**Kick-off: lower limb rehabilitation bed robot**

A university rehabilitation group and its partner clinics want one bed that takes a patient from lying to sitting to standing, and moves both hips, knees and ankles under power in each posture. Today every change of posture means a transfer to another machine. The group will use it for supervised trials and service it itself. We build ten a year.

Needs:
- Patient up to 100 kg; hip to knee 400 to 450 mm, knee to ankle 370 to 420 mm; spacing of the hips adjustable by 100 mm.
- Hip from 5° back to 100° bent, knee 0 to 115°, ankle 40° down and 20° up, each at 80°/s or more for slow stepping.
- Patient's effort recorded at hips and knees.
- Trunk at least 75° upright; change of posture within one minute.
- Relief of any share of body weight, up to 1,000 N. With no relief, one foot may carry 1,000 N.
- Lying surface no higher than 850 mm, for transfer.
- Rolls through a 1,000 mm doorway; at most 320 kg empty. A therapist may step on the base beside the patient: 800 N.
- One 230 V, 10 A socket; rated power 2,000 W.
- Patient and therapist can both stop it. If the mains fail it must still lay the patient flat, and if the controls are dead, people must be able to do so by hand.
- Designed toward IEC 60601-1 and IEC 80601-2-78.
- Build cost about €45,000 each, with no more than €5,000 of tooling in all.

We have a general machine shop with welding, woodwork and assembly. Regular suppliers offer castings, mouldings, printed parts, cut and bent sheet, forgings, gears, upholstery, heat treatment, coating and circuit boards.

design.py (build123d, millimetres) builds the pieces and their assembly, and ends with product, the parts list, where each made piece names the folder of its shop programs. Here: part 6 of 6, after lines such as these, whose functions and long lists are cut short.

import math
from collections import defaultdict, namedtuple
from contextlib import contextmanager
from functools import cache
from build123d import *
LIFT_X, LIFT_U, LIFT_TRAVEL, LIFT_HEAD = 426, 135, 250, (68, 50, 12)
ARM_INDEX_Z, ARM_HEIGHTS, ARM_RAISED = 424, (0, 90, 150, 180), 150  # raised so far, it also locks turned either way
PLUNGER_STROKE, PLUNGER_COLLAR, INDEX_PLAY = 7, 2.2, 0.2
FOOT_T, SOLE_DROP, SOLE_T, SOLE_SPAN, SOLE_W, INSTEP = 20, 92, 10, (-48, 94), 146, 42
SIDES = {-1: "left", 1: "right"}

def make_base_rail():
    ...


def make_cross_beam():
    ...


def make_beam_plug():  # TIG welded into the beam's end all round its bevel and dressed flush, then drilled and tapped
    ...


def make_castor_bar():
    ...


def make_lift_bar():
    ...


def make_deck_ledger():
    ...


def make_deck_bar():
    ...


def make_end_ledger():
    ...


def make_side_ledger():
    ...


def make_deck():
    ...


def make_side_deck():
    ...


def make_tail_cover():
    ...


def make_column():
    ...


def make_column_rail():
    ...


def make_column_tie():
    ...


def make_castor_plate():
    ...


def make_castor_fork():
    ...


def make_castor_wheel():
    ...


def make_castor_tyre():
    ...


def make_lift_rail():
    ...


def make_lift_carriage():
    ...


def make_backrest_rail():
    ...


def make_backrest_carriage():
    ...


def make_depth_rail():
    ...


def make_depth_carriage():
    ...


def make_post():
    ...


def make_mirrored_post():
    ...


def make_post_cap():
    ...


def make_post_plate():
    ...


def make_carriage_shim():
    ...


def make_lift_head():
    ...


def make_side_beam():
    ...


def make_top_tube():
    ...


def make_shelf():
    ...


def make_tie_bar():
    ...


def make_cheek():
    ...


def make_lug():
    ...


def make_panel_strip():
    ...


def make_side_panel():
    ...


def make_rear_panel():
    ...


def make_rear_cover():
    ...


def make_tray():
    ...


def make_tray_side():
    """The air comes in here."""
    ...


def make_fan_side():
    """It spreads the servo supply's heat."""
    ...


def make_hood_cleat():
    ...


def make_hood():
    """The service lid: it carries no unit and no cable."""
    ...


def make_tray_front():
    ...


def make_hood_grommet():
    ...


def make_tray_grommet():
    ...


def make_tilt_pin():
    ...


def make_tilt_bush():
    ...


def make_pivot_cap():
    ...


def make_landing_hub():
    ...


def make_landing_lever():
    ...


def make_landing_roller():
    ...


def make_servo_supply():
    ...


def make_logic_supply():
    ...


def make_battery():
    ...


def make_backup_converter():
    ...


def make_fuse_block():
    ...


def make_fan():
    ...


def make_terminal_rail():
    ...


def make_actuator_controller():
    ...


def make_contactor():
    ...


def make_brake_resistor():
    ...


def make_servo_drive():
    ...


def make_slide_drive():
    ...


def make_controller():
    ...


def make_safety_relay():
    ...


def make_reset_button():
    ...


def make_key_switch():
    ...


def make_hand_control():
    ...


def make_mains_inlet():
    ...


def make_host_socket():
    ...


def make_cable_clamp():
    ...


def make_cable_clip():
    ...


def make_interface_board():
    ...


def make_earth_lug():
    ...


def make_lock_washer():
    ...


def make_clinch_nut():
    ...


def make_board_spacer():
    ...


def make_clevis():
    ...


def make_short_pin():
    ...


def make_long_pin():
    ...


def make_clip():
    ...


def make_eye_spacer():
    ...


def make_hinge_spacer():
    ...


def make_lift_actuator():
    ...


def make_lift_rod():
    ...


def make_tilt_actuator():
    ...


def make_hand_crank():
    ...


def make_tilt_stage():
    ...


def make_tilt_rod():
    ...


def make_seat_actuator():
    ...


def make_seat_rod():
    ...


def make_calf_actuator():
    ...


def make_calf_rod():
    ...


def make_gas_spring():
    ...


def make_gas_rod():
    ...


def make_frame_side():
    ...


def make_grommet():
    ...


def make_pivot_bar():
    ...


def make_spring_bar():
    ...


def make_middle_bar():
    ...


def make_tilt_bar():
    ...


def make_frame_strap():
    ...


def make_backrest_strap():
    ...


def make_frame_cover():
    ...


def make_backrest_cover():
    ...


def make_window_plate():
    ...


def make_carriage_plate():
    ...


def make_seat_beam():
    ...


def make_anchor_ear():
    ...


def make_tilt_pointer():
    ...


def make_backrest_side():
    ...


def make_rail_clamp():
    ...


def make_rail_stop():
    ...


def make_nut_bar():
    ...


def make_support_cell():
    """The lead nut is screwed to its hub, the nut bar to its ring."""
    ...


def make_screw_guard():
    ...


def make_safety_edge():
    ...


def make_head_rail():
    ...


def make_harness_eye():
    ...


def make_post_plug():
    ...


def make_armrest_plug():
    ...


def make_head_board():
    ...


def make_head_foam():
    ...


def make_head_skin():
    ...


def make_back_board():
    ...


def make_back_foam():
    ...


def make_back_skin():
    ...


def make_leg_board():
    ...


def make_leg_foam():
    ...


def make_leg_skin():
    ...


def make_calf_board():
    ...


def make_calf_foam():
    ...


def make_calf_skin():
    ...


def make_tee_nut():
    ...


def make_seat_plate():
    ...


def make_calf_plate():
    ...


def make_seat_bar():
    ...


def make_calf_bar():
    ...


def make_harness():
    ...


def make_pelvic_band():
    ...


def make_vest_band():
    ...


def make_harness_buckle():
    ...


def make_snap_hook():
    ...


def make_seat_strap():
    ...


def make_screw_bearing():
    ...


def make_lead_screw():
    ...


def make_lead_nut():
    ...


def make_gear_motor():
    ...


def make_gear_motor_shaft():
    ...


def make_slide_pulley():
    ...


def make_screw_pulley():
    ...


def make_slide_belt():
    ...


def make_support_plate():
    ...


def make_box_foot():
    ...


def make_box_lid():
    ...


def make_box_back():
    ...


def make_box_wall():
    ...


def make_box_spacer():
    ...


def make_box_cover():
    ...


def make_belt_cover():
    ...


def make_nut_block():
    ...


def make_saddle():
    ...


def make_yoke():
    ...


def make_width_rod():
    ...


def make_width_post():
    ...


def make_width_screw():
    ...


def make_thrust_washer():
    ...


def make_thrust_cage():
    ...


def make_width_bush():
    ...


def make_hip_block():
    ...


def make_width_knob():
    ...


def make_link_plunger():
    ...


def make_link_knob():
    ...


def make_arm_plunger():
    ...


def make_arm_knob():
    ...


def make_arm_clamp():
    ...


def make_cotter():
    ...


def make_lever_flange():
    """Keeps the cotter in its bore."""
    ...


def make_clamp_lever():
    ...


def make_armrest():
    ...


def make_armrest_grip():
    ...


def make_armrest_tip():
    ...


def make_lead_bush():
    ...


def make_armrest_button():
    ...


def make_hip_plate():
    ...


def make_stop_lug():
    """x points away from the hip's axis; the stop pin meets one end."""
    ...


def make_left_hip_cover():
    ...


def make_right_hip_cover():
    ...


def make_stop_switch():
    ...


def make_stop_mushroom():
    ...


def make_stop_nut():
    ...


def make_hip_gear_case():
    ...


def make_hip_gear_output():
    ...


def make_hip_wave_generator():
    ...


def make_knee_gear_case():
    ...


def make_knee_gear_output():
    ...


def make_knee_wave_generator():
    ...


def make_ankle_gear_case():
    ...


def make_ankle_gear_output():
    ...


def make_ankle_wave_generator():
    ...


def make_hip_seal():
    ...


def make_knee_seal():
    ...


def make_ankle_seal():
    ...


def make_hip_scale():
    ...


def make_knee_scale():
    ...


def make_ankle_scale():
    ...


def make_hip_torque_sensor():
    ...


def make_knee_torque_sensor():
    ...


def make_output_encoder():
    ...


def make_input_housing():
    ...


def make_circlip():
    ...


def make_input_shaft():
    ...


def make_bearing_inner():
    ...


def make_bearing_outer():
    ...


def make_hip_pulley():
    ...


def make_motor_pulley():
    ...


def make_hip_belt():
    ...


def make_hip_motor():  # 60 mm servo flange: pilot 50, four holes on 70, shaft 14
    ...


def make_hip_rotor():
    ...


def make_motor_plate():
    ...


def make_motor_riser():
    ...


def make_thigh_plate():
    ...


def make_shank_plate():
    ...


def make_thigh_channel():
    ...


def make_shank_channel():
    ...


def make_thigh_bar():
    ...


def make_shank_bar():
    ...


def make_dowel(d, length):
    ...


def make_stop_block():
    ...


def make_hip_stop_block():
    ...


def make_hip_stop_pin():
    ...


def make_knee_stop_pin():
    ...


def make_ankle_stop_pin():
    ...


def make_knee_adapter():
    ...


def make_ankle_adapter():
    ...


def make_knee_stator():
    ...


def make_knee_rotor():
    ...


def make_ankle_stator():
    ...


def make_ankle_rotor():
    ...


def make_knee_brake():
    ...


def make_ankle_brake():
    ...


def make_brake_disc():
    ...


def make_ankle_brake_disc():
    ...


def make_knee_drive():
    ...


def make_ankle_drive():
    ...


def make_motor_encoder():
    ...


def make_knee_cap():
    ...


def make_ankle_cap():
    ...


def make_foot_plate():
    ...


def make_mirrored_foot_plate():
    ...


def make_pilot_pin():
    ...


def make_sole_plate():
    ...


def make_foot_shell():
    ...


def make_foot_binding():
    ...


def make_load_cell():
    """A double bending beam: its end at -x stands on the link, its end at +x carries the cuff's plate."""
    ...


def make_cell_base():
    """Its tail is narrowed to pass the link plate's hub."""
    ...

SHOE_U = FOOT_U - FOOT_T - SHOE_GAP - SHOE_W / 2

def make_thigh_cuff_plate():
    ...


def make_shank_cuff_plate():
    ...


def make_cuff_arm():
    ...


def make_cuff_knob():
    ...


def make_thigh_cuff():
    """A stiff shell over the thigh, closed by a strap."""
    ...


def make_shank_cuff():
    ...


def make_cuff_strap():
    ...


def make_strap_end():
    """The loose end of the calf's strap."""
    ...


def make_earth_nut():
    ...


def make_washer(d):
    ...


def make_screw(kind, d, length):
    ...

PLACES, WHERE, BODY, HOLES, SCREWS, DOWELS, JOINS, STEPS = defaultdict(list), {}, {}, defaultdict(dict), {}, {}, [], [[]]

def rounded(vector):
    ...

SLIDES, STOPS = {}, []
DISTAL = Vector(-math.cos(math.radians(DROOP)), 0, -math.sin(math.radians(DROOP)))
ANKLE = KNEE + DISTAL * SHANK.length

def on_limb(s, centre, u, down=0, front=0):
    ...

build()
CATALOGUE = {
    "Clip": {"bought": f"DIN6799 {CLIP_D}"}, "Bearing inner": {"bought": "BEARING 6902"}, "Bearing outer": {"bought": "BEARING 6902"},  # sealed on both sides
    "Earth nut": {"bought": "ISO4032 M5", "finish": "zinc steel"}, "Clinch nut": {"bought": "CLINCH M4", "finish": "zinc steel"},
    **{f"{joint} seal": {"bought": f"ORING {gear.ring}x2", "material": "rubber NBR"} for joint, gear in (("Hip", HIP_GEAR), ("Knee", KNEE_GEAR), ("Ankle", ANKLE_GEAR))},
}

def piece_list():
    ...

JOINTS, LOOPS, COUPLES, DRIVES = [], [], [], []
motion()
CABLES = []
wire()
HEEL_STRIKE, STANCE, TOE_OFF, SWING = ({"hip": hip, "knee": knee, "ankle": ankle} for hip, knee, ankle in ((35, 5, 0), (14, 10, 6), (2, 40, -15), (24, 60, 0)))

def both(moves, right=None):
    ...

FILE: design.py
def copies(piece, shape):
    return [place * shape for place in PLACES[piece]]


if __name__ == "__main__":
    assembly = Compound(children=[
        *copies("Base rail", make_base_rail()),  # Base rail
        *copies("Cross beam", make_cross_beam()),  # Cross beam
        *copies("Beam plug", make_beam_plug()),  # Beam plug
        *copies("Column", make_column()),  # Column
        *copies("Lift rail", make_lift_rail()),  # Lift rail
        *copies("Lift carriage", make_lift_carriage()),  # Lift carriage
        *copies("Castor bar", make_castor_bar()),  # Castor bar
        *copies("Lift bar", make_lift_bar()),  # Lift bar
        *copies("Deck ledger", make_deck_ledger()),  # Deck ledger
        *copies("Side ledger", make_side_ledger()),  # Side ledger
        *copies("Deck bar", make_deck_bar()),  # Deck bar
        *copies("Castor plate", make_castor_plate()),  # Castor plate
        *copies("Castor fork", make_castor_fork()),  # Castor fork
        *copies("Castor wheel", make_castor_wheel()),  # Castor wheel
        *copies("Castor tyre", make_castor_tyre()),  # Castor tyre
        *copies("Clevis", make_clevis()),  # Clevis
        *copies("Lift actuator", make_lift_actuator()),  # Lift actuator
        *copies("Lift rod", make_lift_rod()),  # Lift rod
        *copies("Short pin", make_short_pin()),  # Short pin
        *copies("Clip", make_clip()),  # Clip
        *copies("Column rail", make_column_rail()),  # Column rail
        *copies("Column tie", make_column_tie()),  # Column tie
        *copies("Lock washer", make_lock_washer()),  # Lock washer
        *copies("Earth lug", make_earth_lug()),  # Earth lug
        *copies("Deck", make_deck()),  # Deck
        *copies("Tail cover", make_tail_cover()),  # Tail cover
        *copies("End ledger", make_end_ledger()),  # End ledger
        *copies("Side deck", make_side_deck()),  # Side deck
        *copies("Shelf", make_shelf()),  # Shelf
        *copies("Lug", make_lug()),  # Lug
        *copies("Tie bar", make_tie_bar()),  # Tie bar
        *copies("Top tube", make_top_tube()),  # Top tube
        *copies("Mirrored post", make_mirrored_post()),  # Mirrored post
        *copies("Post", make_post()),  # Post
        *copies("Post cap", make_post_cap()),  # Post cap
        *copies("Side beam", make_side_beam()),  # Side beam
        *copies("Lift head", make_lift_head()),  # Lift head
        *copies("Cheek", make_cheek()),  # Cheek
        *copies("Panel strip", make_panel_strip()),  # Panel strip
        *copies("Carriage shim", make_carriage_shim()),  # Carriage shim
        *copies("Post plate", make_post_plate()),  # Post plate
        *copies("Tray", make_tray()),  # Tray
        *copies("Tray side", make_tray_side()),  # Tray side
        *copies("Fan side", make_fan_side()),  # Fan side
        *copies("Tray grommet", make_tray_grommet()),  # Tray grommet
        *copies("Clinch nut", make_clinch_nut()),  # Clinch nut
        *copies("Servo supply", make_servo_supply()),  # Servo supply
        *copies("Logic supply", make_logic_supply()),  # Logic supply
        *copies("Backup converter", make_backup_converter()),  # Backup converter
        *copies("Fuse block", make_fuse_block()),  # Fuse block
        *copies("Actuator controller", make_actuator_controller()),  # Actuator controller
        *copies("Contactor", make_contactor()),  # Contactor
        *copies("Terminal rail", make_terminal_rail()),  # Terminal rail
        *copies("Hood cleat", make_hood_cleat()),  # Hood cleat
        *copies("Fan", make_fan()),  # Fan
        *copies("Brake resistor", make_brake_resistor()),  # Brake resistor
        *copies("Battery", make_battery()),  # Battery
        *copies("Tray front", make_tray_front()),  # Tray front
        *copies("Hood grommet", make_hood_grommet()),  # Hood grommet
        *copies("Rear panel", make_rear_panel()),  # Rear panel
        *copies("Servo drive", make_servo_drive()),  # Servo drive
        *copies("Slide drive", make_slide_drive()),  # Slide drive
        *copies("Safety relay", make_safety_relay()),  # Safety relay
        *copies("Controller", make_controller()),  # Controller
        *copies("Board spacer", make_board_spacer()),  # Board spacer
        *copies("Interface board", make_interface_board()),  # Interface board
        *copies("Mains inlet", make_mains_inlet()),  # Mains inlet
        *copies("Host socket", make_host_socket()),  # Host socket
        *copies("Reset button", make_reset_button()),  # Reset button
        *copies("Stop nut", make_stop_nut()),  # Stop nut
        *copies("Key switch", make_key_switch()),  # Key switch
        *copies("Earth nut", make_earth_nut()),  # Earth nut
        *copies("Hood", make_hood()),  # Hood
        *copies("Cable clamp", make_cable_clamp()),  # Cable clamp
        *copies("Hand crank", make_hand_crank()),  # Hand crank
        *copies("Landing hub", make_landing_hub()),  # Landing hub
        *copies("Landing lever", make_landing_lever()),  # Landing lever
        *copies("Landing roller", make_landing_roller()),  # Landing roller
        *copies("Gas spring", make_gas_spring()),  # Gas spring
        *copies("Gas rod", make_gas_rod()),  # Gas rod
        *copies("Tilt actuator", make_tilt_actuator()),  # Tilt actuator
        *copies("Tilt stage", make_tilt_stage()),  # Tilt stage
        *copies("Tilt rod", make_tilt_rod()),  # Tilt rod
        *copies("Side panel", make_side_panel()),  # Side panel
        *copies("Frame side", make_frame_side()),  # Frame side
        *copies("Pivot bar", make_pivot_bar()),  # Pivot bar
        *copies("Spring bar", make_spring_bar()),  # Spring bar
        *copies("Middle bar", make_middle_bar()),  # Middle bar
        *copies("Tilt bar", make_tilt_bar()),  # Tilt bar
        *copies("Tilt bush", make_tilt_bush()),  # Tilt bush
        *copies("Grommet", make_grommet()),  # Grommet
        *copies("Window plate", make_window_plate()),  # Window plate
        *copies("Seat beam", make_seat_beam()),  # Seat beam
        *copies("Anchor ear", make_anchor_ear()),  # Anchor ear
        *copies("Tilt pointer", make_tilt_pointer()),  # Tilt pointer
        *copies("Support plate", make_support_plate()),  # Support plate
        *copies("Screw bearing", make_screw_bearing()),  # Screw bearing
        *copies("Lead screw", make_lead_screw()),  # Lead screw
        *copies("Lead nut", make_lead_nut()),  # Lead nut
        *copies("Gear motor", make_gear_motor()),  # Gear motor
        *copies("Gear motor shaft", make_gear_motor_shaft()),  # Gear motor shaft
        *copies("Slide pulley", make_slide_pulley()),  # Slide pulley
        *copies("Slide belt", make_slide_belt()),  # Slide belt
        *copies("Screw pulley", make_screw_pulley()),  # Screw pulley
        *copies("Belt cover", make_belt_cover()),  # Belt cover
        *copies("Support cell", make_support_cell()),  # Support cell
        *copies("Screw guard", make_screw_guard()),  # Screw guard
        *copies("Nut bar", make_nut_bar()),  # Nut bar
        *copies("Backrest side", make_backrest_side()),  # Backrest side
        *copies("Backrest rail", make_backrest_rail()),  # Backrest rail
        *copies("Backrest carriage", make_backrest_carriage()),  # Backrest carriage
        *copies("Rail stop", make_rail_stop()),  # Rail stop
        *copies("Backrest strap", make_backrest_strap()),  # Backrest strap
        *copies("Head board", make_head_board()),  # Head board
        *copies("Tee nut", make_tee_nut()),  # Tee nut
        *copies("Head foam", make_head_foam()),  # Head foam
        *copies("Head skin", make_head_skin()),  # Head skin
        *copies("Backrest cover", make_backrest_cover()),  # Backrest cover
        *copies("Carriage plate", make_carriage_plate()),  # Carriage plate
        *copies("Head rail", make_head_rail()),  # Head rail
        *copies("Harness eye", make_harness_eye()),  # Harness eye
        *copies("Post plug", make_post_plug()),  # Post plug
        *copies("Rail clamp", make_rail_clamp()),  # Rail clamp
        *copies("Seat plate", make_seat_plate()),  # Seat plate
        *copies("Seat bar", make_seat_bar()),  # Seat bar
        *copies("Leg board", make_leg_board()),  # Leg board
        *copies("Leg foam", make_leg_foam()),  # Leg foam
        *copies("Leg skin", make_leg_skin()),  # Leg skin
        *copies("Seat strap", make_seat_strap()),  # Seat strap
        *copies("Seat actuator", make_seat_actuator()),  # Seat actuator
        *copies("Seat rod", make_seat_rod()),  # Seat rod
        *copies("Hinge spacer", make_hinge_spacer()),  # Hinge spacer
        *copies("Long pin", make_long_pin()),  # Long pin
        *copies("Eye spacer", make_eye_spacer()),  # Eye spacer
        *copies("Calf plate", make_calf_plate()),  # Calf plate
        *copies("Calf bar", make_calf_bar()),  # Calf bar
        *copies("Calf board", make_calf_board()),  # Calf board
        *copies("Calf foam", make_calf_foam()),  # Calf foam
        *copies("Calf skin", make_calf_skin()),  # Calf skin
        *copies("Calf actuator", make_calf_actuator()),  # Calf actuator
        *copies("Calf rod", make_calf_rod()),  # Calf rod
        *copies("Frame strap", make_frame_strap()),  # Frame strap
        *copies("Back board", make_back_board()),  # Back board
        *copies("Back foam", make_back_foam()),  # Back foam
        *copies("Back skin", make_back_skin()),  # Back skin
        *copies("Safety edge", make_safety_edge()),  # Safety edge
        *copies("Frame cover", make_frame_cover()),  # Frame cover
        *copies("Box spacer", make_box_spacer()),  # Box spacer
        *copies("Box back", make_box_back()),  # Box back
        *copies("Depth rail", make_depth_rail()),  # Depth rail
        *copies("Depth carriage", make_depth_carriage()),  # Depth carriage
        *copies("Box foot", make_box_foot()),  # Box foot
        *copies("Nut block", make_nut_block()),  # Nut block
        *copies("Box lid", make_box_lid()),  # Box lid
        *copies("Box wall", make_box_wall()),  # Box wall
        *copies("Saddle", make_saddle()),  # Saddle
        *copies("Box cover", make_box_cover()),  # Box cover
        *copies("Yoke", make_yoke()),  # Yoke
        *copies("Width rod", make_width_rod()),  # Width rod
        *copies("Width post", make_width_post()),  # Width post
        *copies("Cable clip", make_cable_clip()),  # Cable clip
        *copies("Tilt pin", make_tilt_pin()),  # Tilt pin
        *copies("Pivot cap", make_pivot_cap()),  # Pivot cap
        *copies("Rear cover", make_rear_cover()),  # Rear cover
        *copies("Hand control", make_hand_control()),  # Hand control
        *copies("Hip plate", make_hip_plate()),  # Hip plate
        *copies("Hip gear case", make_hip_gear_case()),  # Hip gear case
        *copies("Hip gear output", make_hip_gear_output()),  # Hip gear output
        *copies("Hip wave generator", make_hip_wave_generator()),  # Hip wave generator
        *copies("Hip seal", make_hip_seal()),  # Hip seal
        *copies("Hip scale", make_hip_scale()),  # Hip scale
        *copies("Input housing", make_input_housing()),  # Input housing
        *copies("Bearing outer", make_bearing_outer()),  # Bearing outer
        *copies("Bearing inner", make_bearing_inner()),  # Bearing inner
        *copies("Circlip", make_circlip()),  # Circlip
        *copies("Input shaft", make_input_shaft()),  # Input shaft
        *copies("Hip pulley", make_hip_pulley()),  # Hip pulley
        *copies("Motor riser", make_motor_riser()),  # Motor riser
        *copies("Motor plate", make_motor_plate()),  # Motor plate
        *copies("Hip motor", make_hip_motor()),  # Hip motor
        *copies("Hip rotor", make_hip_rotor()),  # Hip rotor
        *copies("Hip belt", make_hip_belt()),  # Hip belt
        *copies("Motor pulley", make_motor_pulley()),  # Motor pulley
        *copies("Output encoder", make_output_encoder()),  # Output encoder
        *copies("Stop lug", make_stop_lug()),  # Stop lug
        *copies("Hip block", make_hip_block()),  # Hip block
        *copies("Width bush", make_width_bush()),  # Width bush
        *copies("Width screw", make_width_screw()),  # Width screw
        *copies("Thrust washer", make_thrust_washer()),  # Thrust washer
        *copies("Thrust cage", make_thrust_cage()),  # Thrust cage
        *copies("Width knob", make_width_knob()),  # Width knob
        *copies("Left hip cover", make_left_hip_cover()),  # Left hip cover
        *copies("Stop switch", make_stop_switch()),  # Stop switch
        *copies("Stop mushroom", make_stop_mushroom()),  # Stop mushroom
        *copies("Hip torque sensor", make_hip_torque_sensor()),  # Hip torque sensor
        *copies("Thigh plate", make_thigh_plate()),  # Thigh plate
        *copies("Hip stop block", make_hip_stop_block()),  # Hip stop block
        *copies("Hip stop pin", make_hip_stop_pin()),  # Hip stop pin
        *copies("Thigh channel", make_thigh_channel()),  # Thigh channel
        *copies("Cell base", make_cell_base()),  # Cell base
        *copies("Load cell", make_load_cell()),  # Load cell
        *copies("Thigh cuff plate", make_thigh_cuff_plate()),  # Thigh cuff plate
        *copies("Cuff strap", make_cuff_strap()),  # Cuff strap
        *copies("Cuff arm", make_cuff_arm()),  # Cuff arm
        *copies("Thigh cuff", make_thigh_cuff()),  # Thigh cuff
        *copies("Cuff knob", make_cuff_knob()),  # Cuff knob
        *copies("Thigh bar", make_thigh_bar()),  # Thigh bar
        *copies("Link plunger", make_link_plunger()),  # Link plunger
        *copies("Link knob", make_link_knob()),  # Link knob
        *copies("Knee gear case", make_knee_gear_case()),  # Knee gear case
        *copies("Knee gear output", make_knee_gear_output()),  # Knee gear output
        *copies("Knee wave generator", make_knee_wave_generator()),  # Knee wave generator
        *copies("Knee seal", make_knee_seal()),  # Knee seal
        *copies("Knee scale", make_knee_scale()),  # Knee scale
        *copies("Knee adapter", make_knee_adapter()),  # Knee adapter
        *copies("Knee stator", make_knee_stator()),  # Knee stator
        *copies("Knee rotor", make_knee_rotor()),  # Knee rotor
        *copies("Knee brake", make_knee_brake()),  # Knee brake
        *copies("Brake disc", make_brake_disc()),  # Brake disc
        *copies("Knee drive", make_knee_drive()),  # Knee drive
        *copies("Motor encoder", make_motor_encoder()),  # Motor encoder
        *copies("Knee cap", make_knee_cap()),  # Knee cap
        *copies("Knee torque sensor", make_knee_torque_sensor()),  # Knee torque sensor
        *copies("Shank plate", make_shank_plate()),  # Shank plate
        *copies("Stop block", make_stop_block()),  # Stop block
        *copies("Knee stop pin", make_knee_stop_pin()),  # Knee stop pin
        *copies("Shank channel", make_shank_channel()),  # Shank channel
        *copies("Shank cuff plate", make_shank_cuff_plate()),  # Shank cuff plate
        *copies("Strap end", make_strap_end()),  # Strap end
        *copies("Shank cuff", make_shank_cuff()),  # Shank cuff
        *copies("Shank bar", make_shank_bar()),  # Shank bar
        *copies("Ankle gear case", make_ankle_gear_case()),  # Ankle gear case
        *copies("Ankle gear output", make_ankle_gear_output()),  # Ankle gear output
        *copies("Ankle wave generator", make_ankle_wave_generator()),  # Ankle wave generator
        *copies("Ankle seal", make_ankle_seal()),  # Ankle seal
        *copies("Ankle scale", make_ankle_scale()),  # Ankle scale
        *copies("Ankle adapter", make_ankle_adapter()),  # Ankle adapter
        *copies("Ankle stator", make_ankle_stator()),  # Ankle stator
        *copies("Ankle rotor", make_ankle_rotor()),  # Ankle rotor
        *copies("Ankle brake", make_ankle_brake()),  # Ankle brake
        *copies("Ankle brake disc", make_ankle_brake_disc()),  # Ankle brake disc
        *copies("Ankle drive", make_ankle_drive()),  # Ankle drive
        *copies("Ankle cap", make_ankle_cap()),  # Ankle cap
        *copies("Foot plate", make_foot_plate()),  # Foot plate

        *copies("Ankle stop pin", make_ankle_stop_pin()),  # Ankle stop pin
        *copies("Pilot pin", make_pilot_pin()),  # Pilot pin
        *copies("Sole plate", make_sole_plate()),  # Sole plate
        *copies("Foot shell", make_foot_shell()),  # Foot shell
        *copies("Foot binding", make_foot_binding()),  # Foot binding
        *copies("Arm clamp", make_arm_clamp()),  # Arm clamp
        *copies("Armrest", make_armrest()),  # Armrest
        *copies("Armrest grip", make_armrest_grip()),  # Armrest grip
        *copies("Armrest tip", make_armrest_tip()),  # Armrest tip
        *copies("Armrest button", make_armrest_button()),  # Armrest button
        *copies("Armrest plug", make_armrest_plug()),  # Armrest plug
        *copies("Lead bush", make_lead_bush()),  # Lead bush
        *copies("Arm plunger", make_arm_plunger()),  # Arm plunger
        *copies("Arm knob", make_arm_knob()),  # Arm knob
        *copies("Cotter", make_cotter()),  # Cotter
        *copies("Lever flange", make_lever_flange()),  # Lever flange
        *copies("Clamp lever", make_clamp_lever()),  # Clamp lever
        *copies("Right hip cover", make_right_hip_cover()),  # Right hip cover
        *copies("Mirrored foot plate", make_mirrored_foot_plate()),  # Mirrored foot plate
        *copies("Harness", make_harness()),  # Harness
        *copies("Pelvic band", make_pelvic_band()),  # Pelvic band
        *copies("Vest band", make_vest_band()),  # Vest band
        *copies("Harness buckle", make_harness_buckle()),  # Harness buckle
        *copies("Snap hook", make_snap_hook()),  # Snap hook
        *copies("Washer M4", make_washer(4)),  # Washer M4
        *copies("Washer M5", make_washer(5)),  # Washer M5
        *copies("Washer M6", make_washer(6)),  # Washer M6
        *copies("Dowel 4x18", make_dowel(4, 18)),  # Dowel 4x18
        *copies("Dowel 4x26", make_dowel(4, 26)),  # Dowel 4x26
        *copies("Dowel 5x14", make_dowel(5, 14)),  # Dowel 5x14
        *copies("Dowel 5x20", make_dowel(5, 20)),  # Dowel 5x20
        *copies("White dowel 8x20", make_dowel(8, 20)),  # White dowel 8x20
        *copies("Dowel 8x40", make_dowel(8, 40)),  # Dowel 8x40
        *copies("Bright button screw M3x8", make_screw("Button", 3, 8)),  # Bright button screw M3x8
        *copies("Button screw M3x12", make_screw("Button", 3, 12)),  # Button screw M3x12
        *copies("Button screw M3x16", make_screw("Button", 3, 16)),  # Button screw M3x16
        *copies("Bright button screw M4x6", make_screw("Button", 4, 6)),  # Bright button screw M4x6
        *copies("Button screw M4x8", make_screw("Button", 4, 8)),  # Button screw M4x8
        *copies("Bright button screw M4x8", make_screw("Button", 4, 8)),  # Bright button screw M4x8
        *copies("Bright button screw M4x10", make_screw("Button", 4, 10)),  # Bright button screw M4x10
        *copies("Bright button screw M4x12", make_screw("Button", 4, 12)),  # Bright button screw M4x12
        *copies("Button screw M4x16", make_screw("Button", 4, 16)),  # Button screw M4x16
        *copies("Button screw M4x20", make_screw("Button", 4, 20)),  # Button screw M4x20
        *copies("Bright button screw M4x20", make_screw("Button", 4, 20)),  # Bright button screw M4x20
        *copies("Button screw M4x30", make_screw("Button", 4, 30)),  # Button screw M4x30
        *copies("Bright button screw M4x30", make_screw("Button", 4, 30)),  # Bright button screw M4x30
        *copies("Bright button screw M4x35", make_screw("Button", 4, 35)),  # Bright button screw M4x35
        *copies("Bright button screw M5x6", make_screw("Button", 5, 6)),  # Bright button screw M5x6
        *copies("Bright button screw M5x10", make_screw("Button", 5, 10)),  # Bright button screw M5x10
        *copies("Button screw M5x12", make_screw("Button", 5, 12)),  # Button screw M5x12
        *copies("Bright button screw M5x12", make_screw("Button", 5, 12)),  # Bright button screw M5x12
        *copies("Button screw M5x16", make_screw("Button", 5, 16)),  # Button screw M5x16
        *copies("Bright button screw M5x16", make_screw("Button", 5, 16)),  # Bright button screw M5x16
        *copies("Button screw M5x20", make_screw("Button", 5, 20)),  # Button screw M5x20
        *copies("Bright button screw M5x20", make_screw("Button", 5, 20)),  # Bright button screw M5x20
        *copies("Button screw M5x25", make_screw("Button", 5, 25)),  # Button screw M5x25
        *copies("Bright button screw M5x25", make_screw("Button", 5, 25)),  # Bright button screw M5x25
        *copies("Button screw M5x30", make_screw("Button", 5, 30)),  # Button screw M5x30
        *copies("Bright button screw M6x16", make_screw("Button", 6, 16)),  # Bright button screw M6x16
        *copies("Bright button screw M6x20", make_screw("Button", 6, 20)),  # Bright button screw M6x20
        *copies("Button screw M6x25", make_screw("Button", 6, 25)),  # Button screw M6x25
        *copies("Bright button screw M6x25", make_screw("Button", 6, 25)),  # Bright button screw M6x25
        *copies("Bright button screw M8x30", make_screw("Button", 8, 30)),  # Bright button screw M8x30
        *copies("Bright cap screw M3x4", make_screw("Cap", 3, 4)),  # Bright cap screw M3x4
        *copies("Bright cap screw M3x5", make_screw("Cap", 3, 5)),  # Bright cap screw M3x5
        *copies("Cap screw M3x6", make_screw("Cap", 3, 6)),  # Cap screw M3x6
        *copies("Bright cap screw M3x12", make_screw("Cap", 3, 12)),  # Bright cap screw M3x12
        *copies("Cap screw M3x16", make_screw("Cap", 3, 16)),  # Cap screw M3x16
        *copies("Cap screw M3x20", make_screw("Cap", 3, 20)),  # Cap screw M3x20
        *copies("Cap screw M4x12", make_screw("Cap", 4, 12)),  # Cap screw M4x12
        *copies("Cap screw M4x14", make_screw("Cap", 4, 14)),  # Cap screw M4x14
        *copies("Cap screw M4x16", make_screw("Cap", 4, 16)),  # Cap screw M4x16
        *copies("Cap screw M4x20", make_screw("Cap", 4, 20)),  # Cap screw M4x20
        *copies("Bright cap screw M4x30", make_screw("Cap", 4, 30)),  # Bright cap screw M4x30
        *copies("Bright cap screw M4x55", make_screw("Cap", 4, 55)),  # Bright cap screw M4x55
        *copies("Cap screw M5x12", make_screw("Cap", 5, 12)),  # Cap screw M5x12
        *copies("Bright cap screw M5x12", make_screw("Cap", 5, 12)),  # Bright cap screw M5x12
        *copies("Cap screw M5x16", make_screw("Cap", 5, 16)),  # Cap screw M5x16
        *copies("Cap screw M5x20", make_screw("Cap", 5, 20)),  # Cap screw M5x20
        *copies("Cap screw M5x25", make_screw("Cap", 5, 25)),  # Cap screw M5x25
        *copies("Bright cap screw M5x25", make_screw("Cap", 5, 25)),  # Bright cap screw M5x25
        *copies("Cap screw M5x30", make_screw("Cap", 5, 30)),  # Cap screw M5x30
        *copies("Cap screw M5x35", make_screw("Cap", 5, 35)),  # Cap screw M5x35
        *copies("Bright cap screw M5x45", make_screw("Cap", 5, 45)),  # Bright cap screw M5x45
        *copies("Bright cap screw M5x80", make_screw("Cap", 5, 80)),  # Bright cap screw M5x80
        *copies("Cap screw M6x12", make_screw("Cap", 6, 12)),  # Cap screw M6x12
        *copies("Cap screw M6x16", make_screw("Cap", 6, 16)),  # Cap screw M6x16
        *copies("Cap screw M6x20", make_screw("Cap", 6, 20)),  # Cap screw M6x20
        *copies("Bright cap screw M6x25", make_screw("Cap", 6, 25)),  # Bright cap screw M6x25
        *copies("Cap screw M6x30", make_screw("Cap", 6, 30)),  # Cap screw M6x30
        *copies("Cap screw M6x35", make_screw("Cap", 6, 35)),  # Cap screw M6x35
        *copies("Cap screw M6x65", make_screw("Cap", 6, 65)),  # Cap screw M6x65
        *copies("Cap screw M8x16", make_screw("Cap", 8, 16)),  # Cap screw M8x16
        *copies("Bright cap screw M8x20", make_screw("Cap", 8, 20)),  # Bright cap screw M8x20
        *copies("Cap screw M8x25", make_screw("Cap", 8, 25)),  # Cap screw M8x25
        *copies("Cap screw M8x30", make_screw("Cap", 8, 30)),  # Cap screw M8x30
        *copies("Cap screw M10x16", make_screw("Cap", 10, 16)),  # Cap screw M10x16
        *copies("Set screw M3x5", make_screw("Set", 3, 5)),  # Set screw M3x5
        *copies("Set screw M4x6", make_screw("Set", 4, 6)),  # Set screw M4x6
        *copies("Set screw M4x16", make_screw("Set", 4, 16)),  # Set screw M4x16
        *copies("Sunk screw M3x6", make_screw("Sunk", 3, 6)),  # Sunk screw M3x6
        *copies("Sunk screw M3x10", make_screw("Sunk", 3, 10)),  # Sunk screw M3x10
        *copies("Sunk screw M3x12", make_screw("Sunk", 3, 12)),  # Sunk screw M3x12
        *copies("Bright sunk screw M3x12", make_screw("Sunk", 3, 12)),  # Bright sunk screw M3x12
        *copies("Sunk screw M3x16", make_screw("Sunk", 3, 16)),  # Sunk screw M3x16
        *copies("Sunk screw M3x20", make_screw("Sunk", 3, 20)),  # Sunk screw M3x20
        *copies("Bright sunk screw M3x30", make_screw("Sunk", 3, 30)),  # Bright sunk screw M3x30
        *copies("Sunk screw M4x12", make_screw("Sunk", 4, 12)),  # Sunk screw M4x12
        *copies("Sunk screw M4x16", make_screw("Sunk", 4, 16)),  # Sunk screw M4x16
        *copies("Bright sunk screw M4x20", make_screw("Sunk", 4, 20)),  # Bright sunk screw M4x20
        *copies("Bright sunk screw M5x10", make_screw("Sunk", 5, 10)),  # Bright sunk screw M5x10
        *copies("Sunk screw M5x16", make_screw("Sunk", 5, 16)),  # Sunk screw M5x16
        *copies("Bright sunk screw M5x16", make_screw("Sunk", 5, 16)),  # Bright sunk screw M5x16
        *copies("Bright sunk screw M5x20", make_screw("Sunk", 5, 20)),  # Bright sunk screw M5x20
        *copies("Bright sunk screw M5x25", make_screw("Sunk", 5, 25)),  # Bright sunk screw M5x25
        *copies("Sunk screw M5x30", make_screw("Sunk", 5, 30)),  # Sunk screw M5x30
        *copies("Sunk screw M6x16", make_screw("Sunk", 6, 16)),  # Sunk screw M6x16
        *copies("Sunk screw M6x35", make_screw("Sunk", 6, 35)),  # Sunk screw M6x35
        *copies("Sunk screw M8x40", make_screw("Sunk", 8, 40)),  # Sunk screw M8x40
    ])

    product = {
        "name": "Multi-posture lower limb rehabilitation bed robot",
        "yearly": 10,
        "pieces": piece_list(),
        "bodies": {body: [name for name in BODY if BODY[name] == body] for body in dict.fromkeys(BODY.values())},
        "joins": JOINS,
        # Base and side boxes are screwed up and squared before coating; their dowel holes are then reamed through, and the pieces stay a set.
        "tolerances": {"together": [["Base rail", "Castor bar"], ["Base rail", "Lift bar"], ["Base rail", "Beam plug"], ["Box back", "Box spacer"], ["Box spacer", "Frame side"], ["Box back", "Frame side"]]},
        "joints": JOINTS,
        "loops": LOOPS,
        "couples": COUPLES,
        "stops": STOPS,
        "followers": [{"joint": "landing lever", "between": ["Landing roller-1", "Frame cover-1"], "toward": 1}],
        "drives": DRIVES,
        "tools": [{"on": f"Sole plate-{k}", "at": rounded(on_limb(s, ANKLE, SHOE_U, SOLE_DROP)), "payload_kg": 7} for k, s in enumerate(SIDES, 1)],  # a 100 kg patient's leg, referred to the sole
        "carries": [{"on": ["Head board-1", "Back board-1", "Leg board-1"], "newtons": 1000}, {"on": ["Calf board-1"], "newtons": 800}, {"on": ["Harness eye-1", "Harness eye-2"], "newtons": 1000, "way": [-1, 0, 0]}],
        # Mains: 230 V 10 A from the inlet, through its switch, fuses and filter, to both supplies, whose cords carry their earth.
        # Earth: from the inlet to a screw of its own on the tie bar; from three more to rear panel, base and tilting frame. Tray, hood and side panels are earthed through their screws.
        # On and off: the upper key works the logic supply's remote switch. Off, its output is dead and the battery is parted from it, so the contactors drop; the charger goes on while there is mains.
        # Battery: 25.6 V, fused 20 A, to the logic supply by two cores of 4 mm2 and a thermistor lead.
        # 48 V 31 A from the servo supply (2 x 4 mm2), and 24 V 21 A from the logic supply or its battery (2 x 2.5 mm2), each pass a pole of both contactors and reach the terminal rail. No drive is fed past them.
        # The rail's fused ways, each with 0 V and CAN: 48 V 15 A to servo drives 1 and 2 (left and right hip; drive 2 switches the braking resistor), 48 V 15 A slow to each leg's bus,
        # 24 V 5 A to slide drives 1 to 3 (left depth, right depth, support), 24 V 20 A to the actuator controller (both lifts, tilt, seat, calf), 24 V 1 A to the fan. The controller keeps the sum on 24 V under 20 A, and the output of both supplies together under 1,800 W.
        # The cable of each hip and slide motor carries its phases, brake and encoder; that of each actuator its motor, end switches and position sensor. The hip's output encoder has a lead to its drive.
        # A leg's grey bus (2 x 1.5 mm2, a brake release core of 0.5 mm2 and a CAN pair) reaches the knee drive, and goes on in the same size to the ankle drive; each sits on its motor's phase pins, and has leads to its brake and encoders.
        # 5 V sensor bus from the knee drive: knee encoder, thigh load cell and hip torque sensor on one branch, knee torque sensor and shank load cell on the other.
        # Slide drive 3 reads the support cell: less the backrest's own weight at that tilt, it gives the relief, which is held at the therapist's figure and never passes the patient's weight.
        # It also watches the safety edge, which stops the closing pads and backs them off.
        # 24 V ahead of the contactors, by 2 x 2.5 mm2 to the fuse block: 15 A to the backup converter (1.5 mm2), 3 A to the brake release key and 3 A to the interface board (0.5 mm2 each),
        # whose own fuses feed controller (2 A) and safety relay (1 A). The therapist's computer plugs into the lower socket, the hand control into the upper.
        # Stop circuit: the board puts the buttons of both hips and both armrests in series, in two channels, to the safety relay. It drops both contactors, checks their mirror contacts, tells the
        # controller, and closes again only at the reset button. All brakes then close, and the screws and worms hold.
        # If the mains fail, the backup converter holds the 48 V rail at 46 V 6.5 A, ahead of the contactors: leg drives and encoders live on, and at the hand control the legs straighten slowly and the bed goes flat, an axis at a time.
        # After a stop, or with the controller dead, the lower key puts 24 V on the release inputs of all six leg drives: each opens its brake through a diode and shorts its motor, so the limb sinks slowly
        # and can be moved by hand. The hand crank then winds the tilt down.
        "cables": CABLES,
        "order": STEPS[0],
        "show": [
            {"move": both({"arm knob": PLUNGER_STROKE}), "seconds": 0.1},
            {"move": both({"depth": 160, "hip": 10, "armrest.slide": ARM_RAISED}), "seconds": 0.6},
            {"move": both({"thigh cuff": 74, "shank cuff": 44, "arm knob": 0}), "seconds": 0.3},
            {"move": both({"hip": 80, "knee": 90, "ankle": 15}, {"hip": 10}), "seconds": 0.6},
            {"move": both({"hip": 10, "knee": 0, "ankle": 0}, {"hip": 80, "knee": 90, "ankle": -25}) | {"support": 150}, "seconds": 0.7},
            {"move": both({"hip": 95, "knee": 87, "ankle": 0, "arm knob": PLUNGER_STROKE}) | {"tilt": 84, "seat": 84, "calf stroke": -31}, "seconds": 1.3},
            {"move": both({"knee": 15, "armrest.turn": 90}, {"knee": 87, "armrest.turn": -90}), "seconds": 0.5},
            {"move": both({"hip": 12, "knee": 5, "arm knob": 0}) | {"lift": LIFT_TRAVEL, "seat": -8, "calf stroke": -36}, "seconds": 1.3},
            {"move": both(HEEL_STRIKE, TOE_OFF) | {"support": 60}, "seconds": 0.4},
            {"move": both(STANCE, SWING), "seconds": 0.3},
            {"move": both(TOE_OFF, HEEL_STRIKE), "seconds": 0.3},
            {"move": both(SWING, STANCE), "seconds": 0.3},
            {"move": both(HEEL_STRIKE, TOE_OFF), "seconds": 0.3},
        ],
        "spec": {
            "grams": 240000, "volts": 230, "watts": 2000,
            "loads": [{"on": "Side deck-1", "newtons": 800, "way": [0, 0, -1]}, {"on": "Sole plate-1", "newtons": 1000, "way": rounded(DISTAL), "at": rounded(on_limb(-1, ANKLE, SHOE_U, SOLE_DROP))}],  # a therapist's foot; the patient on one leg
        },
    }
